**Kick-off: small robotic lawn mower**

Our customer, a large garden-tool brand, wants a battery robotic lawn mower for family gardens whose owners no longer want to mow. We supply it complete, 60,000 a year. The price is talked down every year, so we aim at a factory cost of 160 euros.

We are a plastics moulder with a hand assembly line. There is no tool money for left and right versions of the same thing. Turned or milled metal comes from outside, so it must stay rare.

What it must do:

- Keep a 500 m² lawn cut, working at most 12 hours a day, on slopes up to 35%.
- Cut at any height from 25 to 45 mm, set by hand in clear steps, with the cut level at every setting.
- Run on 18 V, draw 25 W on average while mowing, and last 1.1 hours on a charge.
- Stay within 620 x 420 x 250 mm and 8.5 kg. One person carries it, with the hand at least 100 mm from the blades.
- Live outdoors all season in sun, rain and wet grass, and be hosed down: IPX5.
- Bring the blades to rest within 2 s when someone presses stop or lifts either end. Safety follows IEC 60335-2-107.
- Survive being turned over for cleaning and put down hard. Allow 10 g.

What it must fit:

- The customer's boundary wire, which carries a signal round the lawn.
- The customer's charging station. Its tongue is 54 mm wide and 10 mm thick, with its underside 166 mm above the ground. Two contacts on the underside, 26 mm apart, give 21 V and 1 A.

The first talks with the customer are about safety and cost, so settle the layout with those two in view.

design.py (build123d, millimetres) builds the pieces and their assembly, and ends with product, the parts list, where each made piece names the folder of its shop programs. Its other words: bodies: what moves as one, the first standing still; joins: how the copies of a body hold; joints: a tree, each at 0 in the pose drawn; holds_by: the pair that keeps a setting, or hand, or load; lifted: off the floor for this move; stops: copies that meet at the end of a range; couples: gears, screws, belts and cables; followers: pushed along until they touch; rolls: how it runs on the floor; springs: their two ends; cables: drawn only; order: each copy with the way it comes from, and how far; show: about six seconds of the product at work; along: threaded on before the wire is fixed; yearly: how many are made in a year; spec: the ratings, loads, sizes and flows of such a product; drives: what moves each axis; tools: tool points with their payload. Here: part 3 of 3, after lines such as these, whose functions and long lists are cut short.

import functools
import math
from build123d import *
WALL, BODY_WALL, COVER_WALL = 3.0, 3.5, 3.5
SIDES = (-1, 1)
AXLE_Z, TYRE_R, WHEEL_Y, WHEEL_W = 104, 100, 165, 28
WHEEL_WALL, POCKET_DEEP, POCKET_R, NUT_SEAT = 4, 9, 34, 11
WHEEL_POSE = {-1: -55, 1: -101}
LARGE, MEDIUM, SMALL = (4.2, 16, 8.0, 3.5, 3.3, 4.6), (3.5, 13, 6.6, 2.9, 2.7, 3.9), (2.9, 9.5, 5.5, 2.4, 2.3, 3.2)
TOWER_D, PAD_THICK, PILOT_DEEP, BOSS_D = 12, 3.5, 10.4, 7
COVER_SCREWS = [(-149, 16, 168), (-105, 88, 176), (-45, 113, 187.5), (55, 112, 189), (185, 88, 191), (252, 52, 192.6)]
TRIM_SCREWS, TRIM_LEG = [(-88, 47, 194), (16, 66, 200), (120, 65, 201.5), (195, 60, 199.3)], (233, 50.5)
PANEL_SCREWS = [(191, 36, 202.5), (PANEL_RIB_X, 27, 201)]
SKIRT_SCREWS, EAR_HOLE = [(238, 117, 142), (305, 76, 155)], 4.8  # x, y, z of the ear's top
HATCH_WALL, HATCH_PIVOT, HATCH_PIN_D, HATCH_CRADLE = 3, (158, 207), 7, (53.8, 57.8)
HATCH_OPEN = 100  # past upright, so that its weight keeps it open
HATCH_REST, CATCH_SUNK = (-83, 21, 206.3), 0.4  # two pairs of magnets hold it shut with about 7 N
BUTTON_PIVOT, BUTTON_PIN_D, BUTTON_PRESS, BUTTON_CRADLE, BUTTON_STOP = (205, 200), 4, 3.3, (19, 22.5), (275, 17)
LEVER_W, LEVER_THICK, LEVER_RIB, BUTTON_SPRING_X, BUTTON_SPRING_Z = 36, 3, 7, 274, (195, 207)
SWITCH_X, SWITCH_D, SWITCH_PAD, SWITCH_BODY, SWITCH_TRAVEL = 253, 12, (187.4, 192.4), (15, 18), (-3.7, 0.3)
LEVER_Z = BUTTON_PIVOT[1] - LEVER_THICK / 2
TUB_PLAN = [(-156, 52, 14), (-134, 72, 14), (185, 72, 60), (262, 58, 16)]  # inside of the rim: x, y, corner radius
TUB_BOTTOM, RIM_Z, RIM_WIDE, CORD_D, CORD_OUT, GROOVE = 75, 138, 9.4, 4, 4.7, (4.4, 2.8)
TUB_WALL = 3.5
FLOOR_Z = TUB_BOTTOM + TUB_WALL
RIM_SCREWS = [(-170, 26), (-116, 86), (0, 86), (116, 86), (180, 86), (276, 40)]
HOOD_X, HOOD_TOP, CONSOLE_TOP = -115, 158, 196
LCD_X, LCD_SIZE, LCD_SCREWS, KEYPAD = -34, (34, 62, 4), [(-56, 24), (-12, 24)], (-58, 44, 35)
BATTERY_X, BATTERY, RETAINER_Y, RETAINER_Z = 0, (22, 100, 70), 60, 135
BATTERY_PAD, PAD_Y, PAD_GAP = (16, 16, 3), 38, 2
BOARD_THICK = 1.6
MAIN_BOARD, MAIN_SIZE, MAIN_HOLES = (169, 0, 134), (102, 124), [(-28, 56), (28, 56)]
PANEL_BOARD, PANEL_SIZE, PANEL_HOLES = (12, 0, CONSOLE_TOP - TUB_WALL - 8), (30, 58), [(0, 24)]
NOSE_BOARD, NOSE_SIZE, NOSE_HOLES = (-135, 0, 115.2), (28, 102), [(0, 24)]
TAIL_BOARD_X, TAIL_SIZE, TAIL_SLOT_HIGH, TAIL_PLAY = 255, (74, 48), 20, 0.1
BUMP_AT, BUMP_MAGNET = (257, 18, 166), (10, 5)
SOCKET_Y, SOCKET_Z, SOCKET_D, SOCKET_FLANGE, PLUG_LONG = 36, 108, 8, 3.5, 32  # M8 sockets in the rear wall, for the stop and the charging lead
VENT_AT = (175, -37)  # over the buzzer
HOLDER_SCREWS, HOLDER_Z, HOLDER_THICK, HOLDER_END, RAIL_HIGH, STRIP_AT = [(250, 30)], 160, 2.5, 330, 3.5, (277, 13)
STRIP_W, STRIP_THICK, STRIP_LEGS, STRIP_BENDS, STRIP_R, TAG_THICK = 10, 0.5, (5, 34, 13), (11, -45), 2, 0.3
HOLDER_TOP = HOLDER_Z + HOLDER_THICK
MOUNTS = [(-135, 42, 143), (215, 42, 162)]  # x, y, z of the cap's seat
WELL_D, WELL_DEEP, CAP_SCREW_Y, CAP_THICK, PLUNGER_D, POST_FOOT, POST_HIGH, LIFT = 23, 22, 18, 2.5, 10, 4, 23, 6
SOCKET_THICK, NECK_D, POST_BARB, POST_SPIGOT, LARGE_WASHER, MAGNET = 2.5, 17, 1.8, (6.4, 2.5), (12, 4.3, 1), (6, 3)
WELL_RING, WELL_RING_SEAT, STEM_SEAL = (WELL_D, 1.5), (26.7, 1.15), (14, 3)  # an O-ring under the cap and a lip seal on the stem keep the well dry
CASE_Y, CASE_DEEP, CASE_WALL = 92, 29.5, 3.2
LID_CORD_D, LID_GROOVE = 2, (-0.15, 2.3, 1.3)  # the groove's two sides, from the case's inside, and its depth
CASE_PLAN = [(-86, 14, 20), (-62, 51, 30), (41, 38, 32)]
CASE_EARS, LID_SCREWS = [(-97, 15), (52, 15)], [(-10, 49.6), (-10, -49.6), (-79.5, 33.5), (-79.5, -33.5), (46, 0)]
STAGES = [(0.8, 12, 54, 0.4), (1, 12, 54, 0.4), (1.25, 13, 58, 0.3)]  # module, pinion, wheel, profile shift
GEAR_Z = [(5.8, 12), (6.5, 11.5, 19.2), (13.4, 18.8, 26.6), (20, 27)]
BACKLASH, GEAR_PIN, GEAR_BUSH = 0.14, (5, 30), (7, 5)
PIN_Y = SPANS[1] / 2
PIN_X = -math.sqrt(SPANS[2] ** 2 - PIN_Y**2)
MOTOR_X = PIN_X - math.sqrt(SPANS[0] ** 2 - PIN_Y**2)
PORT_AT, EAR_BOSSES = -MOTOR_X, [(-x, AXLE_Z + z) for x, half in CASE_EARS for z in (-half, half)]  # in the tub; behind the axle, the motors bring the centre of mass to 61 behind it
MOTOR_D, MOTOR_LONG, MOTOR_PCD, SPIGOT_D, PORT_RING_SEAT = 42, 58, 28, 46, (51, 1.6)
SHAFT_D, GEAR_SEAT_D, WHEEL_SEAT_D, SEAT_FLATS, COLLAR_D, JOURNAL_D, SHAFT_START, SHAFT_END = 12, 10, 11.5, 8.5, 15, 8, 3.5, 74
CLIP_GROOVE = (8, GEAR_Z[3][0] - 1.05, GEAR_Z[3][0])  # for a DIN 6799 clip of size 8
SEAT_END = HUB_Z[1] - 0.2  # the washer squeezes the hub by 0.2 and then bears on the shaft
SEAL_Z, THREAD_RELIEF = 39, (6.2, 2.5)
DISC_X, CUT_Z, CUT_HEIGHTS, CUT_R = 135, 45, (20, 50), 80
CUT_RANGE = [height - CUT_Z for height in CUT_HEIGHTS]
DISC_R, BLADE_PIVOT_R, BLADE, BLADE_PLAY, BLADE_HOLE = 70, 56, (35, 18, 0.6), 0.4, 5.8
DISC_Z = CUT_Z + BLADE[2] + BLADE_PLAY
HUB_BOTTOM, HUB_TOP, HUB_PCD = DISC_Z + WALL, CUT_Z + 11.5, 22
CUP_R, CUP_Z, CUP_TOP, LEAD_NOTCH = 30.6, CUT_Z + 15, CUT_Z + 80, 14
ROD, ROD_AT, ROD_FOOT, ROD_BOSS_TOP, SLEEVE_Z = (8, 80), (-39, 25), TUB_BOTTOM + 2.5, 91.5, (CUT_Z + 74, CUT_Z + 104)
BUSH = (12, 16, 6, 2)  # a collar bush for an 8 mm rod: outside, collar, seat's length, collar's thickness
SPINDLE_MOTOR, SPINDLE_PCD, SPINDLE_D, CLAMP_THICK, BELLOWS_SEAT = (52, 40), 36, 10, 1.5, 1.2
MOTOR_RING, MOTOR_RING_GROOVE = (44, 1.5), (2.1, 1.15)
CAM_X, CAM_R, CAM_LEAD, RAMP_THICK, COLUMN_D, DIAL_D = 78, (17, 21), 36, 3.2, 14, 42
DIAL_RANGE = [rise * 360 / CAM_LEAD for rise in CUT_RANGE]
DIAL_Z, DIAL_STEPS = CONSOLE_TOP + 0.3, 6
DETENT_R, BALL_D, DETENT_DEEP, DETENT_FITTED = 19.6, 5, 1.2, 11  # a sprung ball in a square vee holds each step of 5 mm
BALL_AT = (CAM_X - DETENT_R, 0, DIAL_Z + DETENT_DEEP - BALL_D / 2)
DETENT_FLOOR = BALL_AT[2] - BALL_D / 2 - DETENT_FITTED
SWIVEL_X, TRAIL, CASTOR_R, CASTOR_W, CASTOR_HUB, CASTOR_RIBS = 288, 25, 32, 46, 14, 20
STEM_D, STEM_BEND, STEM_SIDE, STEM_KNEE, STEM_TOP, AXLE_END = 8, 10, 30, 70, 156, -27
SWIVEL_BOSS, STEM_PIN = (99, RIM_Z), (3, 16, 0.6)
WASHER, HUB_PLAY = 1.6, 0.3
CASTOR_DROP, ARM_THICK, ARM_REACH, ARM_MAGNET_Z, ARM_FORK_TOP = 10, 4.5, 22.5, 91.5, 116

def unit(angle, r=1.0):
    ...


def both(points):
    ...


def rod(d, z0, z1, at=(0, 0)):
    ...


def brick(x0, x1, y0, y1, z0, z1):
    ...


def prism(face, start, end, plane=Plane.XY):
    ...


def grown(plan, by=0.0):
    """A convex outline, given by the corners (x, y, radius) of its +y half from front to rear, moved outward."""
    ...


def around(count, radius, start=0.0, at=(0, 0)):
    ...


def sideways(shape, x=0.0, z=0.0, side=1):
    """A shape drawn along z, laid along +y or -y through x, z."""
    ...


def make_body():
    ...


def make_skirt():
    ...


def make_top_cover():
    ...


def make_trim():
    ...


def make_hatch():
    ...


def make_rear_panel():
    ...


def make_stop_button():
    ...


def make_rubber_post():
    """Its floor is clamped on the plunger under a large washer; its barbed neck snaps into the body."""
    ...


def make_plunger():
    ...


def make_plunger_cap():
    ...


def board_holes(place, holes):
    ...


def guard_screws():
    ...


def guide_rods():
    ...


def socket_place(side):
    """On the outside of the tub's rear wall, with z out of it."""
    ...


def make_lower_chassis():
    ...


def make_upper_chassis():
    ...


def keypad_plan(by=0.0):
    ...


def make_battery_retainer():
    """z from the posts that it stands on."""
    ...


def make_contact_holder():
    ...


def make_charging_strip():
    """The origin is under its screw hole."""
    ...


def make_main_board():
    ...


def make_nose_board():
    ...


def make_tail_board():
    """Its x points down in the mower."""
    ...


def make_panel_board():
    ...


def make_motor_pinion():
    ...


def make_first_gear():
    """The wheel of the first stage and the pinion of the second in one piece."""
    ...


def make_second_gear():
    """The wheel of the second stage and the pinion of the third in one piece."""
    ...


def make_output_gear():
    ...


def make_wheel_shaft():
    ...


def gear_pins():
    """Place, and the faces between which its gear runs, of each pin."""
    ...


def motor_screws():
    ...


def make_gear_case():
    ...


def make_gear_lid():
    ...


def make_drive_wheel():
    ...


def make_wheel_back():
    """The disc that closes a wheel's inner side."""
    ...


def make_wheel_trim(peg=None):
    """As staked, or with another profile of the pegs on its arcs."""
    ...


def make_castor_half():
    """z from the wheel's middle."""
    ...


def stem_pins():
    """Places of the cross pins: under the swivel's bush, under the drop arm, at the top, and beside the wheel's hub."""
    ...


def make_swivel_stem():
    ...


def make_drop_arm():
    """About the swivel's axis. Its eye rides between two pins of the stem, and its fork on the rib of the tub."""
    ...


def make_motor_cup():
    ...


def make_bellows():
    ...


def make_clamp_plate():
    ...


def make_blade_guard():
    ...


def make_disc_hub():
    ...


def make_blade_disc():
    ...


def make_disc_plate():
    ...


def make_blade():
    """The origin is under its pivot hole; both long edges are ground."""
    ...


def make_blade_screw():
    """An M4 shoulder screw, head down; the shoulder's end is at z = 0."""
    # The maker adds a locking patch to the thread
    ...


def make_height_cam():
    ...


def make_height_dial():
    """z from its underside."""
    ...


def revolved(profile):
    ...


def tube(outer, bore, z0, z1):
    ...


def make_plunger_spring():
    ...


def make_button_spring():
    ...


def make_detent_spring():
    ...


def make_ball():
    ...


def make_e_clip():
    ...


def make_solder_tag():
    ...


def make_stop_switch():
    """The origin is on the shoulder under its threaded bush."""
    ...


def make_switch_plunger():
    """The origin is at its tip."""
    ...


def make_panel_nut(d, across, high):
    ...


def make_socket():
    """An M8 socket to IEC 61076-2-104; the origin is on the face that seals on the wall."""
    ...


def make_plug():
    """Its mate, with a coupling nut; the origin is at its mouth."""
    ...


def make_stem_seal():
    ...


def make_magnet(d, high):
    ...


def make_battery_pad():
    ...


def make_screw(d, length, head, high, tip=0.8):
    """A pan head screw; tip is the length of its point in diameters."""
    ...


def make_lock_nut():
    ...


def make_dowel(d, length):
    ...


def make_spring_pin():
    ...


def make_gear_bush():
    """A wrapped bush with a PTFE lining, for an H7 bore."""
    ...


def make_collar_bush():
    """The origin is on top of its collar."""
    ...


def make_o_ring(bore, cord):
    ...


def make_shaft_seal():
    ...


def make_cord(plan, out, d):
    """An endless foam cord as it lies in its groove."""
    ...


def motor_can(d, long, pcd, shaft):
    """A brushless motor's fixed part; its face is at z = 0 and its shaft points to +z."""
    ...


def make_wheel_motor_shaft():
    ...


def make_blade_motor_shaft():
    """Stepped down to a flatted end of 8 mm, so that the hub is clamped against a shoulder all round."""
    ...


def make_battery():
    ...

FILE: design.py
def make_display():
    """Glass and carrier board; z = 0 is the face that is screwed to the bosses."""
    with BuildPart() as display:
        add([brick(LCD_SCREWS[0][0] - 4, LCD_SCREWS[1][0] + 4, -LCD_SIZE[1] / 2, LCD_SIZE[1] / 2, -1.6, 0), brick(LCD_X - LCD_SIZE[0] / 2, LCD_X + LCD_SIZE[0] / 2, -29, 29, 0, 7.5)])
        add([rod(SMALL[5], -2, 0, at) for at in both(LCD_SCREWS)], mode=Mode.SUBTRACT)
    return display.part


def make_keypad():
    with BuildPart() as keypad:
        add(prism(keypad_plan(), 0, 0.7))
        add([prism(grown([(x - 5, 6, 3), (x + 5, 6, 3)]), 0.7, 1.3).translate((0, y, 0)) for x in (0, 20) for y in (-24, -8, 8, 24)])
    return keypad.part


def meshed(angle, teeth, mate_teeth, here, there):
    """The angle of a gear at there that meshes with one standing at an angle here."""
    line = math.degrees(math.atan2(there[1] - here[1], there[0] - here[0]))
    return line + 180 + 180 / mate_teeth + (line - angle) * teeth / mate_teeth


def gear_train(side):
    """Places in the gearbox of the output shaft, the second gear, the first gear and the motor's shaft."""
    spots, angles = [(0, 0), (PIN_X, PIN_Y), (PIN_X, -PIN_Y), (MOTOR_X, 0)], [WHEEL_POSE[side] + 180]
    for (_, pinion, wheel, _), here, there in zip(STAGES[::-1], spots, spots[1:]):
        angles.append(meshed(angles[-1], wheel, pinion, here, there))
    return [Location((*at, 0), angle) for at, angle in zip(spots, angles)]


def down(x, y, z):
    return Location((x, y, z))


def up(x, y, z):
    return Location((x, y, z), (180, 0, 0))


if __name__ == "__main__":
    boxes = [sideways(Pos(Z=CASE_Y) * Rot(Z=180), 0, AXLE_Z, side) for side in SIDES]
    outputs, seconds, firsts, rotors = zip(*[[box * place for place in gear_train(side)] for box, side in zip(boxes, SIDES)])
    wheels = [place * Pos(Z=WHEEL_Y - CASE_Y) for place in outputs]
    mounts = [Pos(*place) for place in both(MOUNTS)]
    spindle, swivel = Pos(DISC_X, 0), Pos(SWIVEL_X, 0)
    pivots = [spindle * Rot(Z=120 * k) * Pos(BLADE_PIVOT_R, 0) for k in range(3)]
    axle = [sideways(Location(), SWIVEL_X + TRAIL, CASTOR_R, side) for side in SIDES]
    clamp_z, lcd_z = CUP_Z - BELLOWS_SEAT - CLAMP_THICK, CONSOLE_TOP - TUB_WALL - 8

    large, medium, small = (make_screw(*size[:4]) for size in (LARGE, MEDIUM, SMALL))
    m3x8, m3x10, m4x10 = make_screw(3, 8, 5.6, 2.4, 0.12), make_screw(3, 10, 5.6, 2.4, 0.12), make_screw(4, 10, 7.6, 2.2, 0.12)
    washer, nut, magnet = tube(16, 8.4, 0, WASHER), make_lock_nut(), make_magnet(*MAGNET)
    bush, guide_rod, socket, plug, socket_nut = make_collar_bush(), make_dowel(*ROD), make_socket(), make_plug(), make_panel_nut(SOCKET_D, 10, 2.5)
    well_ring, stem_seal, sockets = make_o_ring(*WELL_RING), make_stem_seal(), [socket_place(side) for side in SIDES]
    spring_pin, clip, tag, pad, large_washer = make_spring_pin(), make_e_clip(), make_solder_tag(), make_battery_pad(), tube(*LARGE_WASHER[:2], 0, LARGE_WASHER[2])
    lid_cord, gear_bush = make_cord(CASE_PLAN, sum(LID_GROOVE[:2]) / 2, LID_CORD_D), make_gear_bush()
    case, lid, shaft, wheel = make_gear_case(), make_gear_lid(), make_wheel_shaft(), make_drive_wheel()
    wheel_back, wheel_trim = make_wheel_back(), make_wheel_trim()
    pinion, first, second, output = make_motor_pinion(), make_first_gear(), make_second_gear(), make_output_gear()
    can, rotor, gear_pin, seal, port_ring = motor_can(MOTOR_D, MOTOR_LONG, MOTOR_PCD, 4), make_wheel_motor_shaft(), make_dowel(*GEAR_PIN), make_shaft_seal(), make_o_ring(SPIGOT_D, 2)
    rings = tube(12.5, 8, 0, 7), tube(22, 12.56, 0, 7), tube(17.1, 12, 0, 8), tube(28, 17.16, 0, 8)
    rubber_post, plunger, cap, spring = make_rubber_post(), make_plunger(), make_plunger_cap(), make_plunger_spring()
    blade, blade_screw, insert, half, strip = make_blade(), make_blade_screw(), tube(5, 4, -6, 0), make_castor_half(), make_charging_strip()

    assembly = Compound(children=[
        Location() * make_lower_chassis(),  # Lower chassis-1
        Location() * make_upper_chassis(),  # Upper chassis-1
        Pos(Z=RIM_Z - GROOVE[1] + CORD_D / 2) * make_cord(TUB_PLAN, CORD_OUT, CORD_D),  # Sealing cord-1
        *[down(*at, RIM_Z + TUB_WALL) * large for at in both(RIM_SCREWS)],  # Chassis screw
        sockets[0] * socket,  # Stop socket-1
        sockets[1] * socket,  # Charge socket-1
        *[place * up(0, 0, -TUB_WALL) * socket_nut for place in sockets],  # Socket nut
        sockets[0] * Pos(Z=SOCKET_FLANGE + 1) * plug,  # Stop plug-1
        sockets[1] * Pos(Z=SOCKET_FLANGE + 1) * plug,  # Charge plug-1
        Pos(*VENT_AT, HOOD_TOP) * revolved([(0, 1), (1.5, 1), (1.5, -4.5), (2.6, -4.5), (3, -3.5), (3, 0), (6, 0), (6, 2.5), (0, 3)]),  # Breather-1
        Pos(BATTERY_X, 0, FLOOR_Z) * make_battery(),  # Battery-1
        *[Pos(*at, FLOOR_Z + BATTERY[2]) * pad for at in both([(BATTERY_X, PAD_Y)])],  # Battery pad
        Pos(BATTERY_X, 0, RETAINER_Z) * make_battery_retainer(),  # Battery retainer-1
        *[down(*at, RETAINER_Z + 2.5) * small for at in both([(BATTERY_X, RETAINER_Y)])],  # Retainer screw
        Pos(*MAIN_BOARD) * make_main_board(),  # Main board-1
        Pos(*NOSE_BOARD) * make_nose_board(),  # Nose board-1
        Location((TAIL_BOARD_X, 0, FLOOR_Z + TAIL_SIZE[0] / 2), (0, 90, 0)) * make_tail_board(),  # Tail board-1
        up(*PANEL_BOARD) * make_panel_board(),  # Panel board-1
        *[down(*at, place[2] + BOARD_THICK) * small for place, holes in ((MAIN_BOARD, MAIN_HOLES), (NOSE_BOARD, NOSE_HOLES)) for at in board_holes(place, holes)],  # Board screw
        *[up(*at, PANEL_BOARD[2] - BOARD_THICK) * small for at in board_holes(PANEL_BOARD, PANEL_HOLES)],  # Board screw
        Pos(Z=lcd_z) * make_display(),  # Display-1
        *[up(*at, lcd_z - 1.6) * small for at in both(LCD_SCREWS)],  # Display screw
        Pos(Z=CONSOLE_TOP - 0.6) * make_keypad(),  # Keypad-1
        Location() * make_contact_holder(),  # Contact holder-1
        *[down(*at, HOLDER_TOP) * small for at in both(HOLDER_SCREWS)],  # Holder screw
        *[Pos(*at, HOLDER_TOP) * strip for at in both([STRIP_AT])],  # Charging strip
        *[Pos(*at, HOLDER_TOP + STRIP_THICK) * Rot(Z=180) * tag for at in both([STRIP_AT])],  # Solder tag
        *[down(*at, HOLDER_TOP + STRIP_THICK + TAG_THICK) * small for at in both([STRIP_AT])],  # Strip screw

        *[box * case for box in boxes],  # Gear case
        *[box * lid for box in boxes],  # Gear lid
        *[box * Pos(Z=CASE_DEEP + LID_GROOVE[2] - LID_CORD_D / 2) * lid_cord for box in boxes],  # Lid cord
        *[box * down(*at, CASE_DEEP + WALL) * small for box in boxes for at in LID_SCREWS],  # Lid screw
        *[box * down(*at, 3.5) * large for box in boxes for at in both(CASE_EARS)],  # Gearbox screw
        *[box * Pos(MOTOR_X, 0, -PORT_RING_SEAT[1] / 2) * port_ring for box in boxes],  # Port O-ring
        *[box * Pos(MOTOR_X, 0) * can for box in boxes],  # Wheel motor
        *[place * rotor for place in rotors],  # Wheel motor shaft
        *[box * down(*at, WALL) * m3x8 for box in boxes for at in motor_screws()],  # Wheel motor screw
        *[place * pinion for place in rotors],  # Motor pinion
        *[box * Pos(*at, 1.2) * gear_pin for box in boxes for at, _, _ in gear_pins()],  # Gear pin
        *[place * first for place in firsts],  # First gear
        *[place * second for place in seconds],  # Second gear
        *[place * Pos(Z=z) * gear_bush for place in seconds for z in (GEAR_Z[2][0], GEAR_Z[2][2] - GEAR_BUSH[1])],  # Gear bush
        *[place * output for place in outputs],  # Output gear
        *[place * shaft for place in outputs],  # Wheel shaft
        *[place * Pos(Z=CLIP_GROOVE[2] - 1) * clip for place in outputs],  # Gear clip
        *[box * Pos(Z=WALL) * rings[0] for box in boxes],  # 608 inner ring
        *[box * Pos(Z=WALL) * rings[1] for box in boxes],  # 608 outer ring
        *[box * Pos(Z=CASE_DEEP) * rings[2] for box in boxes],  # 6001 inner ring
        *[box * Pos(Z=CASE_DEEP) * rings[3] for box in boxes],  # 6001 outer ring
        *[box * up(0, 0, SEAL_Z + 7) * seal for box in boxes],  # Shaft seal
        *[place * wheel for place in wheels],  # Drive wheel
        *[place * wheel_back for place in wheels],  # Wheel back
        *[place * wheel_trim for place in wheels],  # Wheel trim
        *[place * Pos(Z=-NUT_SEAT) * washer for place in wheels],  # Wheel washer
        *[place * Pos(Z=WASHER - NUT_SEAT) * nut for place in wheels],  # Wheel nut

        *[Pos(*at, ROD_FOOT) * guide_rod for at in guide_rods()],  # Guide rod
        spindle * make_motor_cup(),  # Motor cup-1
        *[spindle * way(*ROD_AT, z) * bush for way, z in zip((down, up), SLEEVE_Z)],  # Guide bush
        spindle * Pos(Z=CUP_Z + WALL - MOTOR_RING_GROOVE[1] + MOTOR_RING[1] / 2) * make_o_ring(*MOTOR_RING),  # Motor O-ring-1
        spindle * up(0, 0, CUP_Z + WALL) * motor_can(*SPINDLE_MOTOR, SPINDLE_PCD, SPINDLE_D),  # Blade motor-1
        spindle * make_blade_motor_shaft(),  # Blade motor shaft-1
        spindle * Pos(Z=CUP_Z - BELLOWS_SEAT) * make_bellows(),  # Bellows-1
        spindle * Pos(Z=clamp_z) * make_clamp_plate(),  # Clamp plate-1
        *[spindle * up(*at, clamp_z) * m3x10 for at in around(4, SPINDLE_PCD / 2, 45)],  # Blade motor screw
        spindle * make_blade_guard(),  # Blade guard-1
        *[up(*at, TUB_BOTTOM - BELLOWS_SEAT - 2.6) * medium for at in guard_screws()],  # Guard screw
        spindle * make_disc_hub(),  # Disc hub-1
        spindle * Pos(Z=HUB_BOTTOM - LARGE_WASHER[2]) * large_washer,  # Hub washer-1
        spindle * up(0, 0, HUB_BOTTOM - LARGE_WASHER[2]) * m4x10,  # Hub screw-1
        spindle * make_blade_disc(),  # Blade disc-1
        spindle * make_disc_plate(),  # Disc plate-1
        *[spindle * up(*at, DISC_Z - 2) * m4x10 for at in around(3, HUB_PCD / 2, 60)],  # Disc screw
        *[place * up(0, 0, DISC_Z) * insert for place in pivots],  # Blade insert
        *[place * Pos(Z=CUT_Z) * blade for place in pivots],  # Blade
        *[place * Pos(Z=DISC_Z) * blade_screw for place in pivots],  # Blade screw
        Pos(CAM_X, 0) * make_height_cam(),  # Height cam-1
        Pos(CAM_X, 0, CONSOLE_TOP - 1.6) * make_o_ring(COLUMN_D, 2),  # Dial O-ring-1
        Pos(*BALL_AT[:2], DETENT_FLOOR) * make_detent_spring(),  # Detent spring-1
        Pos(*BALL_AT) * make_ball(),  # Detent ball-1
        Pos(CAM_X, 0, DIAL_Z) * make_height_dial(),  # Height dial-1
        down(CAM_X, 0, CONSOLE_TOP + 9) * small,  # Dial screw-1

        swivel * make_swivel_stem(),  # Swivel stem-1
        swivel * Pos(Z=SWIVEL_BOSS[0]) * bush,  # Swivel bush-1
        swivel * up(0, 0, SWIVEL_BOSS[1]) * bush,  # Swivel bush-2
        *[swivel * place * spring_pin for place in stem_pins()],  # Stem pin
        swivel * Pos(Z=SWIVEL_BOSS[0] - BUSH[3] - WASHER) * washer,  # Stem washer-1
        swivel * make_drop_arm(),  # Drop arm-1
        swivel * Location((-ARM_REACH, 0, ARM_MAGNET_Z), (0, 90, 0)) * magnet,  # Castor magnet-1
        *[place * half for place in axle],  # Castor half
        *[place * Pos(Z=CASTOR_HUB + HUB_PLAY) * washer for place in axle],  # Axle washer
        axle[0] * Pos(Z=CASTOR_HUB + HUB_PLAY + WASHER) * nut,  # Axle nut-1

        *[place * plunger for place in mounts],  # Plunger
        *[place * Pos(Z=-WELL_DEEP) * magnet for place in mounts[:2]],  # Lift magnet
        *[place * Pos(Z=3 - WELL_DEEP) * spring for place in mounts],  # Plunger spring
        *[place * Pos(Z=-WELL_RING_SEAT[1] / 2) * well_ring for place in mounts],  # Well O-ring
        *[place * cap for place in mounts],  # Plunger cap
        *[place * Pos(Z=POST_FOOT - STEM_SEAL[1]) * stem_seal for place in mounts],  # Plunger seal
        *[place * down(0, side * CAP_SCREW_Y, CAP_THICK) * small for place in mounts for side in SIDES],  # Cap screw

        *[place * Pos(Z=POST_FOOT) * rubber_post for place in mounts],  # Rubber post
        *[place * Pos(Z=POST_FOOT + POST_SPIGOT[1]) * large_washer for place in mounts],  # Post washer
        *[place * Pos(Z=POST_FOOT + POST_SPIGOT[1] + LARGE_WASHER[2]) * medium for place in mounts],  # Post screw

        Location() * make_body(),  # Body-1
        Location() * make_skirt(),  # Skirt-1
        *[up(*place) * insert for place in both(SKIRT_SCREWS)],  # Skirt insert
        *[up(x, y, z - WALL) * large_washer for x, y, z in both(SKIRT_SCREWS)],  # Skirt washer
        *[up(x, y, z - WALL - LARGE_WASHER[2]) * m4x10 for x, y, z in both(SKIRT_SCREWS)],  # Skirt screw
        Location() * make_top_cover(),  # Top cover-1
        Location() * make_trim(),  # Trim-1
        Location() * make_hatch(),  # Hatch-1
        *[Pos(x, y, z + CATCH_SUNK) * magnet for x, y, z in both([HATCH_REST])],  # Hatch magnet
        *[Pos(x, y, z - CATCH_SUNK - MAGNET[1]) * magnet for x, y, z in both([HATCH_REST])],  # Catch magnet
        Location() * make_rear_panel(),  # Rear panel-1
        *[up(x, y, z - PAD_THICK) * medium for x, y, z in both(COVER_SCREWS + TRIM_SCREWS + PANEL_SCREWS)],  # Cover screw
        Location() * make_stop_button(),  # Stop button-1
        Pos(BUTTON_SPRING_X, 0, BUTTON_SPRING_Z[0]) * make_button_spring(),  # Button spring-1
        Pos(SWITCH_X, 0, SWITCH_PAD[0]) * make_stop_switch(),  # Stop switch-1
        Pos(SWITCH_X, 0, LEVER_Z) * make_switch_plunger(),  # Switch plunger-1
        Pos(SWITCH_X, 0, SWITCH_PAD[1]) * make_panel_nut(SWITCH_D, 14, 2),  # Switch nut-1
        Pos(*BUMP_AT) * make_magnet(*BUMP_MAGNET),  # Bump magnet-1
    ])


def copies(name, last, first=1):
    return [f"{name}-{k}" for k in range(first, last + 1)]


def made(name, material, finish, **more):
    return {name: {"folder": name.lower().replace(" ", "_"), "material": material, "finish": finish, **more}}


def bought(what, *names, **more):
    return {name: {"bought": what, **more} for name in names}


def thread(male, d, pitch, start, end):
    return {"male": male, "d": d, "pitch": pitch, "from": list(start), "to": list(end)}


def motor_threads(pcd):
    return [thread(False, 3, 0.5, (*at, 0), (*at, -7)) for at in around(4, pcd / 2, 45)]


def put(names, way, travel=40):
    return {"put": [names] if isinstance(names, str) else names, "from": list(way), "travel": travel}


def hinge(name, on, moves, at, axis, **more):
    return {"name": name, "type": "hinge", "on": on, "moves": moves, "at": list(at), "axis": list(axis), **more}


def lead(d, finish, *stops):
    """A cable through (point, direction) stops on the chassis, or (body, point, direction)."""
    return {"d": d, "finish": finish, "through": [[*(("chassis",) if len(stop) == 2 else ()), *stop] for stop in stops]}


UP, DOWN, REAR, FRONT, ACROSS, LEFT = (0, 0, 1), (0, 0, -1), (1, 0, 0), (-1, 0, 0), (0, 1, 0), (0, -1, 0)
DARK, BLACK, TURQUOISE, WHITE = "#464749 plastic", "#1d1d1f plastic", "#14a9bf plastic", "#e9e6dc plastic"
DRIVES = [(1, -1, "left"), (2, 1, "right")]
LAST_COVER, LAST_TRIM, LAST_PANEL = (len(both(screws)) for screws in (COVER_SCREWS, COVER_SCREWS + TRIM_SCREWS, COVER_SCREWS + TRIM_SCREWS + PANEL_SCREWS))
RATIO = math.prod(wheel / pinion for _, pinion, wheel, _ in STAGES)
MOTOR_RPM, MOTOR_NM, GEAR_YIELD = 3000, (0.035, 0.06), 0.75  # rated, and peak at the current limit
LIMIT_VOLTS, WHEEL_SHUNT, BLADE_SHUNT = 0.25, 0.18, 0.1  # the limit is 1.4 A on a wheel and 2.5 A on the disc


def gearbox_steps(n, side, name):
    """Both bearings are pressed onto the shaft outside the case; the anvil reaches the 6001's inner ring through the lid's nose, before the seal is in."""
    out, back, (clip_x, clip_y) = (0, side, 0), (0, -side, 0), unit(WHEEL_POSE[side])
    return [
        {"group": f"{name} shaft", "steps": [{"put": [f"Wheel shaft-{n}"]}, put(f"Output gear-{n}", back), put(f"Gear clip-{n}", (-clip_x, 0, side * clip_y), 20),
                                             put([f"608 inner ring-{n}", f"608 outer ring-{n}"], back)]},
        {"group": f"{name} second gear", "steps": [{"put": [f"Second gear-{n}"]}, put(f"Gear bush-{2 * n - 1}", back, 20), put(f"Gear bush-{2 * n}", out, 20)]},
        {"group": f"{name} lid", "steps": [{"put": [f"Gear lid-{n}"]}, put([f"6001 inner ring-{n}", f"6001 outer ring-{n}"], back), put(f"@{name} shaft", back, 60),
                                           put(f"Shaft seal-{n}", out), put(f"Lid cord-{n}", back)]},
        {"group": f"{name} gearbox", "steps": [
            {"put": [f"Gear case-{n}"]}, put(copies("Gear pin", 2 * n, 2 * n - 1), out),
            put([f"Wheel motor-{n}", f"Wheel motor shaft-{n}"], back), put(copies("Wheel motor screw", 4 * n, 4 * n - 3), out), put(f"Motor pinion-{n}", out),
            put(f"First gear-{n}", out), put(f"@{name} second gear", out), put(f"@{name} lid", out, 50),
            put(copies("Lid screw", 5 * n, 5 * n - 4), out), put(f"Port O-ring-{n}", back, 70)]},
        put(f"@{name} gearbox", out, 80), put(copies("Gearbox screw", 4 * n, 4 * n - 3), out, 60)]


def wheel_steps(n, side, name):
    out = (0, side, 0)
    return [{"group": f"{name} wheel", "steps": [{"put": [f"Drive wheel-{n}"]}, put(f"Wheel trim-{n}", out), put(f"Wheel back-{n}", (0, -side, 0))]},
            put(f"@{name} wheel", out), put(f"Wheel washer-{n}", out), put(f"Wheel nut-{n}", out)]


def gear_axes(n, side, name):
    """Body, copies and axis of the wheel and of each shaft behind it; the right gearbox is the left one turned over."""
    return [(f"{name} wheel", [f"{piece}-{n}" for piece in ("Drive wheel", "Wheel back", "Wheel trim", "Wheel washer", "Wheel nut", "Wheel shaft", "Gear clip", "608 inner ring", "6001 inner ring", "Output gear")], (0, AXLE_Z)),
            (f"{name} second gear", [*copies("Gear bush", 2 * n, 2 * n - 1), f"Second gear-{n}"], (-PIN_X, AXLE_Z + side * PIN_Y)),
            (f"{name} first gear", [f"First gear-{n}"], (-PIN_X, AXLE_Z - side * PIN_Y)),
            (f"{name} rotor", [f"Wheel motor shaft-{n}", f"Motor pinion-{n}"], (PORT_AT, AXLE_Z))]


BOARD_FRONT, BOARD_REAR, PLUG_Z = MAIN_BOARD[0] - MAIN_SIZE[0] / 2 + 2, MAIN_BOARD[0] + MAIN_SIZE[0] / 2 - 2, MAIN_BOARD[2] + 5
PLUG_Y = {"left": -47, "right": 48, "blade": -14, "battery": 7, "charge": 21}  # at the main board's edges
TOP_PLUGS = {"nose": (-44, -22), "panel": (-44, 22), "tail": (21, 44), "stop": (26, -32)}  # upright, on the main board
PANEL_PLUGS, TAIL_PLUG = {"display": (-10, 0), "main": (-2, 0)}, (-12, 0)


def into_top_plug(name, way):
    """The last two stops of a lead that runs this way and ends in an upright plug of the main board."""
    x, y = TOP_PLUGS[name]
    return ((MAIN_BOARD[0] + x - 9 * way[0], y - 9 * way[1], PLUG_Z + 12), way), ((MAIN_BOARD[0] + x, y, PLUG_Z + 3), DOWN)


def socket_end(side, along):
    """A point on a socket's axis, and the way out of the tub."""
    place = Plane(socket_place(side))
    return tuple(place.origin + place.z_dir * along), tuple(place.z_dir)


def socket_threads():
    return [thread(True, SOCKET_D, 0.5, (0, 0, -9), (0, 0, 0)), thread(True, SOCKET_D, 1, (0, 0, SOCKET_FLANGE + 7), (0, 0, SOCKET_FLANGE))]


STOP_SWITCH = "sealed plunger switch IP67, M12 bush, two break contacts with direct opening, gold plated, 4 mm travel, with four-core lead"
PLUG_THREAD = [thread(False, SOCKET_D, 1, (0, 0, 0), (0, 0, 6))]

product = {
    "name": "Robotic lawn mower",
    "yearly": 60000,
    "pieces": {
        **made("Body", "ASA", DARK), **made("Skirt", "PP", "#262628 plastic"), **made("Top cover", "ASA", "#8b8c8e plastic"), **made("Trim", "ASA", TURQUOISE),
        **made("Hatch", "ASA", "#0b0b0c plastic"), **made("Rear panel", "ASA", "#0b0b0c plastic"), **made("Stop button", "ASA", "#e2590f plastic"),
        **made("Drive wheel", "PP-GF30", "#29292b plastic"), **made("Wheel back", "PP-GF30", "#29292b plastic"), **made("Wheel trim", "ASA", TURQUOISE, set=True), **made("Castor half", "PP", "#29292b plastic"),
        **made("Lower chassis", "PC-ABS V0", BLACK), **made("Upper chassis", "PC-ABS V0", BLACK), **made("Battery retainer", "PP", BLACK), **made("Contact holder", "PBT-GF30", BLACK),
        **made("Charging strip", "phosphor bronze", "nickel"),
        **made("Main board", "FR4", "green"), **made("Nose board", "FR4", "green"), **made("Tail board", "FR4", "green"), **made("Panel board", "FR4", "green"),
        **made("Gear case", "PA6-GF30", BLACK), **made("Gear lid", "PA6-GF30", BLACK), **made("Motor pinion", "sintered steel", "steel"),
        **made("First gear", "acetal (POM)", WHITE), **made("Second gear", "sintered steel", "steel"), **made("Output gear", "sintered steel", "steel"),
        **made("Wheel shaft", "stainless steel 303", "stainless steel", threads=[thread(True, 8, 1.25, (0, 0, SHAFT_END), (0, 0, SEAT_END + THREAD_RELIEF[1]))]),
        **made("Swivel stem", "stainless steel 304", "stainless steel", threads=[thread(True, 8, 1.25, (TRAIL, AXLE_END, CASTOR_R), (TRAIL, -CASTOR_HUB, CASTOR_R))]),
        **made("Drop arm", "PBT-GF30", BLACK),
        **made("Motor cup", "PA6-GF30", BLACK), **made("Bellows", "rubber EPDM", "black rubber"), **made("Clamp plate", "stainless steel 304", "stainless steel"),
        **made("Blade guard", "PP-GF30", BLACK), **made("Disc hub", "sintered stainless steel", "stainless steel"), **made("Blade disc", "PA6-GF30", "#3a3b3d plastic"),
        **made("Disc plate", "PA6-GF30", BLACK), **made("Blade", "stainless steel 420", "stainless steel"),
        **made("Blade screw", "stainless steel 304", "stainless steel", threads=[thread(True, 4, 0.7, (0, 0, 6), (0, 0, 1))]),
        **made("Height cam", "acetal (POM)", WHITE), **made("Height dial", "ASA", "#e2590f plastic"),
        **made("Plunger", "PBT-GF30", BLACK), **made("Plunger cap", "acetal (POM)", WHITE), **made("Rubber post", "rubber EPDM", "black rubber"),
        **made("Plunger spring", "stainless steel 304", "stainless steel"), **made("Button spring", "stainless steel 304", "stainless steel"),
        **made("Detent spring", "stainless steel 304", "stainless steel"),
        **bought("TAPPING 4.2x16", "Chassis screw", "Gearbox screw", finish="stainless steel"),
        **bought("TAPPING 3.5x13", "Guard screw", "Post screw", "Cover screw", finish="stainless steel"),
        **bought("TAPPING 2.9x9.5", "Retainer screw", "Board screw", "Display screw", "Holder screw", "Strip screw", "Lid screw", "Dial screw", "Cap screw", finish="stainless steel"),
        **bought("ISO7045 M3x8 with locking patch", "Wheel motor screw"), **bought("ISO7045 M3x10 with locking patch", "Blade motor screw", finish="stainless steel"),
        **bought("ISO7380 M4x10 with locking patch", "Hub screw", "Disc screw", "Skirt screw", finish="stainless steel"), **bought("INSERT M4x6", "Blade insert", "Skirt insert"),
        **bought("ISO7089 M8", "Wheel washer", "Stem washer", "Axle washer", finish="stainless steel"), **bought("ISO7040 M8", "Wheel nut", "Axle nut", finish="stainless steel"),
        **bought("ISO2338 5x30", "Gear pin"), **bought("ISO2338 8x80", "Guide rod", finish="stainless steel"), **bought("DIN6799 8", "Gear clip"), **bought("BALL 5", "Detent ball", finish="stainless steel"),
        **bought("MAGNET 6x3", "Lift magnet", "Castor magnet", "Hatch magnet", "Catch magnet"), **bought("MAGNET 10x5", "Bump magnet"),
        **bought("sealed ball bearing 608-2RS, 8 x 22 x 7", "608 inner ring", "608 outer ring", material="steel", finish="steel"),
        **bought("sealed ball bearing 6001-2RS, 12 x 28 x 8", "6001 inner ring", "6001 outer ring", material="steel", finish="steel"),
        **bought("ORING 46x2", "Port O-ring"), **bought("ORING 14x2", "Dial O-ring"), **bought("ORING 44x1.5", "Motor O-ring"), **bought("ORING 23x1.5", "Well O-ring"),
        **bought("single-lip sealing ring G 10 x 14 x 3, nbr", "Plunger seal", material="rubber", finish="black rubber", grams=0.5),
        **bought("slotted spring pin ISO 8752 3 x 16, stainless A2", "Stem pin", material="stainless spring steel 301", finish="stainless steel", grams=0.53, flexible=True),
        **bought("wrapped composite bush 5 x 7 x 5", "Gear bush", material="mild steel strip with sintered bronze and PTFE lining", finish="tin-plated steel", grams=0.71),
        **bought("solder tag M3, straight", "Solder tag", material="brass, tinned", finish="tinned", grams=0.105),
        **bought("self-adhesive EPDM foam pad 16 x 16 x 3", "Battery pad", material="foam", finish="black rubber", grams=0.15),
        **bought("NBR foam sealing ring, cord 2 mm, 380 long", "Lid cord", material="foam", finish="black rubber", grams=0.6),
        **bought("large washer ISO 7093 M4, 4.3 x 12 x 1", "Hub washer", "Post washer", "Skirt washer", material="stainless steel", finish="stainless steel", grams=0.8),
        **bought("rotary shaft seal 12 x 22 x 7, type A, nbr", "Shaft seal", material="rubber", finish="black rubber", grams=4.1),
        **bought("oil-filled bronze collar bush 8/12/16, 8 long", "Swivel bush", "Guide bush", material="sintered bronze", finish="bronze", grams=4.6),
        **bought("EPDM foam sealing ring, cord 4 mm, 1100 long", "Sealing cord", material="foam", finish="black rubber", grams=7),
        **bought(STOP_SWITCH, "Stop switch", material="PBT-GF30", finish=BLACK, grams=12, threads=[thread(True, SWITCH_D, 1, (0, 0, SWITCH_PAD[1] - SWITCH_PAD[0] + 2.3), (0, 0, 0))]),
        **bought(STOP_SWITCH, "Switch plunger", material="acetal (POM)", finish=WHITE),
        **bought("panel nut M12 x 1, 14 across flats, 2 thick", "Switch nut", material="brass", finish="nickel", grams=1, threads=[thread(False, SWITCH_D, 1, (0, 0, 0), (0, 0, 2))]),
        **bought("M8 panel socket, 4 poles, IP67, with its seal and wires", "Stop socket", material="brass", finish="nickel", grams=9, threads=socket_threads()),
        **bought("M8 panel socket, 3 poles, 4 A, IP67, with its seal and wires", "Charge socket", material="brass", finish="nickel", grams=9, threads=socket_threads()),
        **bought("panel nut M8 x 0.5, 10 across flats, 2.5 thick", "Socket nut", material="brass", finish="nickel", grams=0.8, threads=[thread(False, SOCKET_D, 0.5, (0, 0, 0), (0, 0, 2.5))]),
        **bought("M8 cable plug, 4 poles, IP67, moulded on its lead", "Stop plug", material="TPU", finish=BLACK, grams=6, threads=PLUG_THREAD),
        **bought("M8 cable plug, 3 poles, 4 A, IP67, moulded on its lead", "Charge plug", material="TPU", finish=BLACK, grams=6, threads=PLUG_THREAD),
        **bought("acoustic membrane vent plug for a 6 mm hole", "Breather", material="PA6", finish="white plastic", grams=0.5),
        **bought("lithium-ion battery pack 18 V 2.0 Ah, five 18650 cells, with protection board and thermistor", "Battery", material="ABS", finish=BLACK, grams=300),
        **bought("graphic LCD module 2.1 inch, 128 x 64, 3.3 V", "Display", material="glass", finish="#9fb09a plastic", grams=28),
        **bought("membrane keypad, on/off and 7 more keys on one common, with display window and 9-way flat tail", "Keypad", material="PET", finish="#55585c plastic", grams=7),
        **bought("brushless DC motor 42 x 58, 18 V 12 W, 3000 rpm, with Hall sensors", "Wheel motor", material="steel", finish="zinc steel", grams=350, threads=motor_threads(MOTOR_PCD)),
        **bought("brushless DC motor 42 x 58, 18 V 12 W, 3000 rpm, with Hall sensors", "Wheel motor shaft", material="steel", finish="steel"),
        **bought("brushless DC motor 52 x 40, 18 V 20 W, 2400 rpm, with Hall sensors and shaft seal", "Blade motor", material="steel", finish="zinc steel", grams=390, threads=motor_threads(SPINDLE_PCD)),
        **bought("brushless DC motor 52 x 40, 18 V 20 W, 2400 rpm, with Hall sensors and shaft seal", "Blade motor shaft", material="stainless steel", finish="stainless steel",
                 threads=[thread(False, 4, 0.7, (0, 0, HUB_BOTTOM + 0.3), (0, 0, HUB_BOTTOM + 12))]),
    },
    "bodies": {
        "chassis": ["Lower chassis-1"],
        **{body: parts for drive in DRIVES for body, parts, _ in gear_axes(*drive)},
        "cutting unit": ["Motor cup-1", *copies("Guide bush", 2), "Motor O-ring-1", "Blade motor-1", "Clamp plate-1", *copies("Blade motor screw", 4)],
        "disc": ["Blade disc-1", "Blade motor shaft-1", "Disc hub-1", "Hub washer-1", "Hub screw-1", "Disc plate-1", *copies("Disc screw", 3), *copies("Blade insert", 3), *copies("Blade screw", 3)],
        **{f"blade {k}": [f"Blade-{k}"] for k in (1, 2, 3)},
        "dial": ["Height cam-1", "Height dial-1", "Dial screw-1"],
        "detent": ["Detent ball-1"],
        "drop arm": ["Drop arm-1", "Castor magnet-1"],
        "swivel": ["Swivel stem-1", *copies("Stem pin", 4), "Stem washer-1", *copies("Axle washer", 2), "Axle nut-1"],
        "rear wheel": copies("Castor half", 2),
        "shell": ["Body-1", "Skirt-1", "Top cover-1", "Trim-1", "Rear panel-1", *copies("Skirt insert", 4), *copies("Skirt washer", 4), *copies("Skirt screw", 4), *copies("Cover screw", LAST_PANEL),
                  "Stop switch-1", "Switch nut-1", "Bump magnet-1", *copies("Rubber post", 4),
                  *copies("Post washer", 4), *copies("Post screw", 4), *copies("Catch magnet", 2), *copies("Plunger", 4), *copies("Lift magnet", 2), "Button spring-1"],
        "hatch": ["Hatch-1", *copies("Hatch magnet", 2)],
        "stop button": ["Stop button-1"],
        "stop switch": ["Switch plunger-1"],
    },
    "joins": [
        *[[f"{a}-{n}", f"{b}-{n}", "press"] for n in (1, 2) for a, b in (
            ("Output gear", "Wheel shaft"), ("6001 outer ring", "Gear lid"), ("608 inner ring", "Wheel shaft"),
            ("6001 inner ring", "Wheel shaft"), ("Shaft seal", "Gear lid"))],
        *[[f"{a}-{k}", f"{b}-{(k + 1) // 2}", "press"] for k in range(1, 5) for a, b in (("Gear pin", "Gear case"), ("Gear bush", "Second gear"))],
        *[[part, "Lower chassis-1", "press"] for part in copies("Swivel bush", 2) + copies("Guide rod", 2)],
        *[[bush, "Motor cup-1", "press"] for bush in copies("Guide bush", 2)], *[[f"Plunger seal-{k}", f"Plunger cap-{k}", "press"] for k in range(1, 5)],
        # The knurled inserts are melted in with a hot tip, not pressed cold
        *[[insert, "Blade disc-1", "press"] for insert in copies("Blade insert", 3)],
        *[[insert, "Body-1", "press"] for insert in copies("Skirt insert", 4)],
        *[[mount, "Body-1", "snap"] for mount in copies("Rubber post", 4)],
        *[[pin, "Swivel stem-1", "press"] for pin in copies("Stem pin", 4)], ["Castor half-1", "Castor half-2", "weld"],
        ["Bump magnet-1", "Body-1", "glue"], ["Castor magnet-1", "Drop arm-1", "glue"], *[[f"{a}-{n}", f"{b}-{n}", "glue"] for n in (1, 2) for a, b in (("Lift magnet", "Plunger"), ("Motor pinion", "Wheel motor shaft"))],
        *[[f"{a}-{n}", f"Drive wheel-{n}", how] for n in (1, 2) for a, how in (("Wheel back", "weld"), ("Wheel trim", "stake"))],
        *[[f"{a}-{n}", b, "glue"] for n in (1, 2) for a, b in (("Hatch magnet", "Hatch-1"), ("Catch magnet", "Body-1"), ("Battery pad", "Battery-1"))],
        ["Keypad-1", "Upper chassis-1", "glue"], ["Breather-1", "Upper chassis-1", "glue"],
    ],
    "joints": [
        *[hinge(body, "chassis", body, (x, drive[1] * (CASE_Y + 12), z), ACROSS) for drive in DRIVES for body, _, (x, z) in gear_axes(*drive)],
        hinge("dial", "chassis", "dial", (CAM_X, 0, CONSOLE_TOP), DOWN, range=DIAL_RANGE, holds_by=["Detent ball-1", "Height dial-1"]),
        {"name": "detent", "type": "slide", "on": "chassis", "moves": "detent", "at": list(BALL_AT), "axis": UP, "range": [-DETENT_DEEP, 0]},
        {"name": "cutting height", "type": "slide", "on": "chassis", "moves": "cutting unit", "at": [*guide_rods()[1], sum(SLEEVE_Z) / 2], "axis": UP, "range": CUT_RANGE},
        hinge("disc", "cutting unit", "disc", (DISC_X, 0, CUP_Z + 20), UP),
        *[hinge(f"blade {k + 1}", "disc", f"blade {k + 1}", (*at, CUT_Z), UP) for k, at in enumerate(around(3, BLADE_PIVOT_R, at=(DISC_X, 0)))],
        {"name": "castor drop", "type": "slide", "on": "chassis", "moves": "drop arm", "at": [SWIVEL_X, 0, sum(SWIVEL_BOSS) / 2], "axis": UP, "range": [-CASTOR_DROP, 0], "holds_by": "load", "lifted": True},
        hinge("swivel", "drop arm", "swivel", (SWIVEL_X, 0, sum(SWIVEL_BOSS) / 2), UP),
        hinge("rear wheel", "swivel", "rear wheel", (SWIVEL_X + TRAIL, 0, CASTOR_R), ACROSS),
        # Each plunger rises on its own, and the rubber posts also let the shell tilt, and shift by up to 4 mm in a collision
        {"name": "shell lift", "type": "slide", "on": "chassis", "moves": "shell", "at": list(MOUNTS[0]), "axis": UP, "range": [0, LIFT]},
        hinge("hatch", "shell", "hatch", (HATCH_PIVOT[0], 0, HATCH_PIVOT[1]), ACROSS, range=[0, HATCH_OPEN], holds_by="hand"),
        hinge("stop button", "shell", "stop button", (BUTTON_PIVOT[0], 0, BUTTON_PIVOT[1]), ACROSS, range=[0, BUTTON_PRESS]),
        {"name": "stop switch", "type": "slide", "on": "shell", "moves": "stop switch", "at": [SWITCH_X, 0, SWITCH_PAD[0]], "axis": UP, "range": SWITCH_TRAVEL},
    ],
    "stops": [
        *[{"joint": "dial", "at": end, "between": ["Height cam-1", "Motor cup-1"]} for end in DIAL_RANGE],
        {"joint": "shell lift", "at": 0, "between": ["Plunger-1", "Upper chassis-1"]}, {"joint": "shell lift", "at": LIFT, "between": ["Plunger-1", "Plunger cap-1"]},
        {"joint": "castor drop", "at": 0, "between": ["Stem washer-1", "Swivel bush-1"]}, {"joint": "castor drop", "at": -CASTOR_DROP, "between": ["Stem pin-3", "Swivel bush-2"]},
        {"joint": "hatch", "at": 0, "between": ["Hatch-1", "Body-1"]}, {"joint": "hatch", "at": HATCH_OPEN, "between": ["Hatch-1", "Body-1"]},
        {"joint": "stop button", "at": 0, "between": ["Stop button-1", "Rear panel-1"]}, {"joint": "stop button", "at": BUTTON_PRESS, "between": ["Stop button-1", "Body-1"]},
    ],
    "couples": [
        *[{"follows": fast[0], "drive": slow[0], "ratio": -wheel / pinion, "between": [fast[1][-1], slow[1][-1]]}
          for drive in DRIVES for slow, fast, (_, pinion, wheel, _) in zip(gear_axes(*drive), gear_axes(*drive)[1:], STAGES[::-1])],
        {"follows": "cutting height", "drive": "dial", "ratio": CAM_LEAD / 360, "between": ["Motor cup-1", "Height cam-1"]},
    ],
    "followers": [{"joint": "detent", "between": ["Detent ball-1", "Height dial-1"], "toward": 1}, {"joint": "stop switch", "between": ["Switch plunger-1", "Stop button-1"], "toward": 1}],
    "rolls": {"along": FRONT, "wheels": [["left wheel", "Drive wheel-1"], ["right wheel", "Drive wheel-2"], ["rear wheel", "Castor half-1", "Castor half-2"]]},
    "springs": [
        *[{"copy": f"Plunger spring-{2 * k + n}", "from": ["shell", [x, side * y, z + 3 - WELL_DEEP]], "to": ["chassis", [x, side * y, z]]} for k, (x, y, z) in enumerate(MOUNTS) for n, side, _ in DRIVES],
        {"copy": "Button spring-1", "from": ["shell", [BUTTON_SPRING_X, 0, BUTTON_SPRING_Z[0]]], "to": ["stop button", [BUTTON_SPRING_X, 0, BUTTON_SPRING_Z[1]]]},
        {"copy": "Detent spring-1", "from": ["chassis", [*BALL_AT[:2], DETENT_FLOOR]], "to": ["detent", [*BALL_AT[:2], DETENT_FLOOR + DETENT_FITTED]]},
        {"copy": "Bellows-1", "from": ["cutting unit", [DISC_X, 0, CUP_Z - BELLOWS_SEAT]], "to": ["chassis", [DISC_X, 0, TUB_BOTTOM]]},  # a seal, clamped at both ends, that stretches as a weak spring
    ],
    "drives": [
        *[{"joint": f"{name} wheel", "by": [f"Wheel motor-{n}", f"Wheel motor shaft-{n}"], "rated": round(MOTOR_NM[0] * RATIO * GEAR_YIELD, 1),
           "peak": round(MOTOR_NM[1] * RATIO * GEAR_YIELD, 1), "speed": round(6 * MOTOR_RPM / RATIO), "brake": False} for n, _, name in DRIVES],
        {"joint": "disc", "by": ["Blade motor-1", "Blade motor shaft-1"], "rated": 0.08, "peak": 0.15, "speed": 6 * 2400, "brake": False},
    ],
    "tools": [{"on": "Blade disc-1", "at": [DISC_X, 0, CUT_Z], "payload_kg": 0}],
    # Rails: 18 V (21 V full) from the battery through a 7 A fuse, 1.4 A while mowing, 5.3 A with all motors at their limits; 21 V, 1 A from the station's
    # charger through the two strips, the charging lead and a charge switch; 3.3 V, 0.3 A from a step-down converter, fed by the battery behind a latch
    # that the on/off key sets, or by the station alone, so that a flat battery is charged too. Switched off, the mower draws 10 microamps.
    # The drives' 18 V lies behind a switch. The controller's RUN signal reaches it only through the first contact of the stop switch, and the controller
    # reads the second; a broken or unplugged lead stops the mower. It drops RUN on stop, lift, tilt or a lost loop signal, until a key is pressed.
    # Whenever that switch is open, or the mower is off, three transistors short each motor's phases: the disc stands within a second.
    # Each motor has a three-phase driver on the main board, with a shunt of its own for its current limit and its load, and one eight-core lead:
    # three phases, three Hall signals, 3.3 V and ground. The nose board (two loop pickups, two lift switches), the tail board (rear loop pickup,
    # the castor's lift switch, collision sensor) and the panel board (keypad, display) each have one lead of six or eight cores to the main board.
    # Only the panel's lead comes off with the upper chassis; its loop lets that stand 150 above the tub while it is plugged in.
    "cables": [
        *[lead(4, "black rubber", ((PORT_AT + 8, side * (CASE_Y - MOTOR_LONG + 2), AXLE_Z + 10), (0, -side, 0)), ((PORT_AT + 4, side * 24, 127), UP),
               ((PORT_AT + 14, side * 38, PLUG_Z + 1), (0.7, 0.7 * side, 0)), ((BOARD_FRONT - 14, PLUG_Y[name], PLUG_Z), REAR), ((BOARD_FRONT, PLUG_Y[name], PLUG_Z), REAR)) for _, side, name in DRIVES],
        lead(4, "red rubber", ((BATTERY_X + 5, -33, FLOOR_Z + BATTERY[2] - 11), REAR), ((45, -56, 131), (1, -0.3, 0)), ((85, -60, 130), REAR), ((130, -46, 122), REAR), ((190, -40, 112), (1, 0.2, -0.1)),
             ((BOARD_REAR + 8, -8, 110), (0.8, 0.6, 0)), ((BOARD_REAR + 22, 4, 125), UP), ((BOARD_REAR + 7, PLUG_Y["battery"], PLUG_Z), FRONT), ((BOARD_REAR, PLUG_Y["battery"], PLUG_Z), FRONT)),
        lead(4, "grey rubber", ((NOSE_BOARD[0] + 8, 0, NOSE_BOARD[2] + 8), UP), ((NOSE_BOARD[0] + 20, -4, 133), (1, -0.3, 0)), ((-60, -26, 150), (1, -0.1, 0.3)),
             ((BATTERY_X, -28, 159), REAR), ((70, -36, 151), (1, -0.1, -0.1)), ((100, -37, 151), REAR), *into_top_plug("nose", REAR)),
        lead(4, "grey rubber", ((PANEL_BOARD[0] + PANEL_PLUGS["main"][0], 0, PANEL_BOARD[2] - 10), DOWN), ((-4, -2, 162), FRONT), ((-40, -8, 146), (-1, 0, -1)), ((-84, 4, 106), (-1, 0.6, -0.2)),
             ((-92, 36, 108), (0.5, 1, 0.3)), ((-52, 36, 146), (1, -0.1, 0.7)), ((BATTERY_X, 28, 159), REAR), ((70, 36, 151), (1, 0.1, -0.1)), ((100, 37, 151), REAR), *into_top_plug("panel", REAR)),
        lead(1, "grey rubber", ((LCD_SCREWS[1][0], 0, PANEL_BOARD[2] - 1.6), DOWN), ((LCD_SCREWS[1][0] + 7, 0, PANEL_BOARD[2] - 15), REAR), ((PANEL_BOARD[0] + PANEL_PLUGS["display"][0], 0, PANEL_BOARD[2] - 9), UP)),
        lead(0.4, "green plastic", ((KEYPAD[1] - 8.5, 0, CONSOLE_TOP - 0.6), DOWN), ((KEYPAD[1] - 7, 0, PANEL_BOARD[2] + 2), DOWN), ((PANEL_BOARD[0] + PANEL_SIZE[0] / 2 - 1, 0, PANEL_BOARD[2] - 2.8), FRONT)),
        lead(4, "black rubber", ("cutting unit", (DISC_X - 12, 0, CUP_Z + WALL + SPINDLE_MOTOR[1] - 2), UP), ("cutting unit", (DISC_X + 12, 0, CUP_TOP - 2), REAR),
             ((DISC_X + 60, -8, 118), REAR), ((BOARD_REAR + 8, -16, 114), REAR), ((BOARD_REAR + 21, -16, 127), UP), ((BOARD_REAR + 7, PLUG_Y["blade"], PLUG_Z), FRONT), ((BOARD_REAR, PLUG_Y["blade"], PLUG_Z), FRONT)),
        lead(4, "grey rubber", ((TAIL_BOARD_X - 7, 0, FLOOR_Z + TAIL_SIZE[0] / 2 - TAIL_PLUG[0]), FRONT), ((BOARD_REAR + 16, 10, 141), (-0.6, 0.4, 1)), ((BOARD_REAR - 4, 14, PLUG_Z + 11), FRONT),
             *into_top_plug("tail", ACROSS)),
        lead(3, "white rubber", (socket_end(-1, -9)[0], FRONT), ((242, -30, 122), (-0.3, 0.3, 1)), ((BOARD_REAR + 12, -16, PLUG_Z + 11), (-1, 0.3, 0.2)), ((BOARD_REAR - 12, -15, PLUG_Z + 12), FRONT), *into_top_plug("stop", LEFT)),
        lead(3, "red rubber", (socket_end(1, -9)[0], FRONT), ((242, 30, 122), (-0.2, -0.3, 1)), ((BOARD_REAR + 9, PLUG_Y["charge"], PLUG_Z), FRONT), ((BOARD_REAR, PLUG_Y["charge"], PLUG_Z), FRONT)),
        # Both outer leads are plugged in from below, between the tub and the wall in front of the grip
        lead(4, "black rubber", socket_end(-1, SOCKET_FLANGE + 1 + PLUG_LONG), ((318, -42, 124), UP), ((300, -48, 160), (-1, -0.1, 1)), ("shell", (275, -40, 179), (-1, 0.6, 0.1)),
             ("shell", (SWITCH_X, -SWITCH_BODY[0] / 2, SWITCH_PAD[0] - 12), ACROSS)),
        lead(4, "black rubber", socket_end(1, SOCKET_FLANGE + 1 + PLUG_LONG), ((317, 34, 123), UP), ((300, 28, 145), (-1, -0.2, 0.2)), ((280, 14, 146), (-1, -0.9, 0)), ((STRIP_AT[0] - 8, 0, HOLDER_TOP), UP)),
        *[lead(1.5, colour, ((STRIP_AT[0] - 8, side * 0.9, HOLDER_TOP), UP), ((STRIP_AT[0] - 9.2, side * 6.5, HOLDER_TOP + 5.5), (0, side, 0)), ((STRIP_AT[0] - 10.5, side * STRIP_AT[1], HOLDER_TOP + STRIP_THICK + TAG_THICK), DOWN))
          for side, colour in ((-1, "black rubber"), (1, "red rubber"))],
    ],
    "order": [
        {"put": ["Lower chassis-1"]},
        put(copies("Guide rod", 2), UP, 80), put(["Stop socket-1", "Charge socket-1"], socket_end(1, 0)[1], 50), {"put": copies("Socket nut", 2), "path": [[-10, 0, 0.26], [0, 0, 60]]},
        {"group": "height adjuster", "steps": [{"put": ["Motor cup-1"]}, put("Guide bush-1", DOWN, 70), put("Guide bush-2", UP), put("Motor O-ring-1", UP, 70), put("Height cam-1", FRONT, 20)]},
        put("@height adjuster", UP, 100), put(["Blade motor-1", "Blade motor shaft-1"], UP, 110), put("Bellows-1", DOWN), put("Clamp plate-1", DOWN),
        put(copies("Blade motor screw", 4), DOWN), put("Blade guard-1", DOWN, 50), put(copies("Guard screw", 4), DOWN),
        *[step for drive in DRIVES for step in gearbox_steps(*drive)],
        put("Swivel bush-1", DOWN), put("Swivel bush-2", UP),
        {"group": "castor wheel", "steps": [{"put": ["Castor half-1"]}, put("Castor half-2", ACROSS)]},

        {"group": "drop arm", "steps": [{"put": ["Drop arm-1"]}, put("Castor magnet-1", FRONT)]},
        {"group": "castor", "steps": [{"put": ["Swivel stem-1"]}, put("Stem pin-2", (-STEM_SIDE, TRAIL, 0), 20), put("@drop arm", UP, 80), put("Stem pin-1", (STEM_SIDE, -TRAIL, 0), 20), put("Stem washer-1", UP, 70),
                                      put("Stem pin-4", REAR, 20), put("Axle washer-2", LEFT, 50), put("@castor wheel", LEFT, 60), put("Axle washer-1", LEFT), put("Axle nut-1", LEFT)]},
        put("@castor", DOWN, 90), put("Stem pin-3", (STEM_SIDE, -TRAIL, 0), 20),
        put("Nose board-1", UP), put("Tail board-1", UP, 80), put("Main board-1", UP, 80), put(copies("Board screw", 6), UP), put("Battery-1", UP, 80), put(copies("Battery pad", 2), UP),
        put("Battery retainer-1", UP), put(copies("Retainer screw", 2), UP),
        put("Sealing cord-1", UP, 80),
        {"group": "upper chassis", "steps": [
            {"put": ["Upper chassis-1"]}, put("Display-1", DOWN, 70), put(copies("Display screw", 4), DOWN, 70), put("Keypad-1", UP), put("Panel board-1", DOWN, 70), put(copies("Board screw", 8, 7), DOWN, 70),
            put("Breather-1", UP), put("Contact holder-1", UP), put(copies("Holder screw", 2), UP), put(copies("Charging strip", 2), UP),
            put(copies("Solder tag", 2), UP), put(copies("Strip screw", 2), UP)]},
        put("@upper chassis", UP, 100), put(copies("Chassis screw", 12), UP), put("Dial O-ring-1", UP), put("Detent spring-1", UP), put("Detent ball-1", UP), put("Height dial-1", UP), put("Dial screw-1", UP),
        *[step for n in (1, 2) for step in ({"group": f"lift plunger {n}", "steps": [{"put": [f"Plunger-{n}"]}, put(f"Lift magnet-{n}", DOWN)]}, put(f"@lift plunger {n}", UP))],
        put(copies("Plunger", 4, 3), UP), put(copies("Plunger spring", 4), UP), put(copies("Well O-ring", 4), UP), put(copies("Plunger cap", 4), UP), put(copies("Cap screw", 8), UP), put(copies("Plunger seal", 4), UP),
        put(copies("Rubber post", 4), UP), put(copies("Post washer", 4), UP), put(copies("Post screw", 4), UP, 50),
        *[step for drive in DRIVES for step in wheel_steps(*drive)],
        {"group": "hatch", "steps": [{"put": ["Hatch-1"]}, put(copies("Hatch magnet", 2), DOWN)]},
        {"group": "shell", "steps": [
            {"put": ["Body-1"]}, put(copies("Skirt insert", 4), DOWN, 110), put("Bump magnet-1", DOWN, 130), put(["Stop switch-1", "Switch plunger-1"], DOWN, 160), put("Switch nut-1", UP),
            put("Skirt-1", DOWN, 150), put(copies("Skirt washer", 4), DOWN, 110), put(copies("Skirt screw", 4), DOWN, 110), put("Button spring-1", UP), put("Stop button-1", UP),
            put(copies("Catch magnet", 2), UP), put("@hatch", UP), put("Rear panel-1", UP), put(copies("Cover screw", LAST_PANEL, LAST_TRIM + 1), DOWN, 150),
            put("Trim-1", UP, 60), put(copies("Cover screw", LAST_TRIM, LAST_COVER + 1), DOWN, 150), put("Top cover-1", UP, 60), put(copies("Cover screw", LAST_COVER), DOWN, 150)]},
        put("@shell", UP, 200), {"put": ["Stop plug-1", "Charge plug-1"], "path": [[10, 0, -0.26], [0, 0, -120]]},
        put("Disc hub-1", DOWN), put("Hub washer-1", DOWN), put("Hub screw-1", DOWN),
        {"group": "disc", "steps": [{"put": ["Blade disc-1"]}, put(copies("Blade insert", 3), DOWN), put(copies("Blade", 3), DOWN), put(copies("Blade screw", 3), DOWN)]},
        put("@disc", DOWN), put("Disc plate-1", DOWN), put(copies("Disc screw", 3), DOWN),
    ],
    "show": [
        {"move": {"hatch": HATCH_OPEN}, "seconds": 0.8}, {"move": {"dial": -150}, "seconds": 0.7}, {"move": {"hatch": 0}, "seconds": 0.6},
        {"move": {"roll": 450, "disc": -2160}, "seconds": 2.2, "steady": True},
        {"move": {"roll": 250, "disc": -3240, "swivel": 180}, "seconds": 1.2}, {"move": {"stop button": BUTTON_PRESS}, "seconds": 0.3}, {"move": {"stop button": 0}, "seconds": 0.2},
    ],
    "spec": {"size": [550, 380, 230], "grams": 7300, "volts": 18, "watts": 25, "ip": 5, "run_hours": 1.1},  # IPX5
}
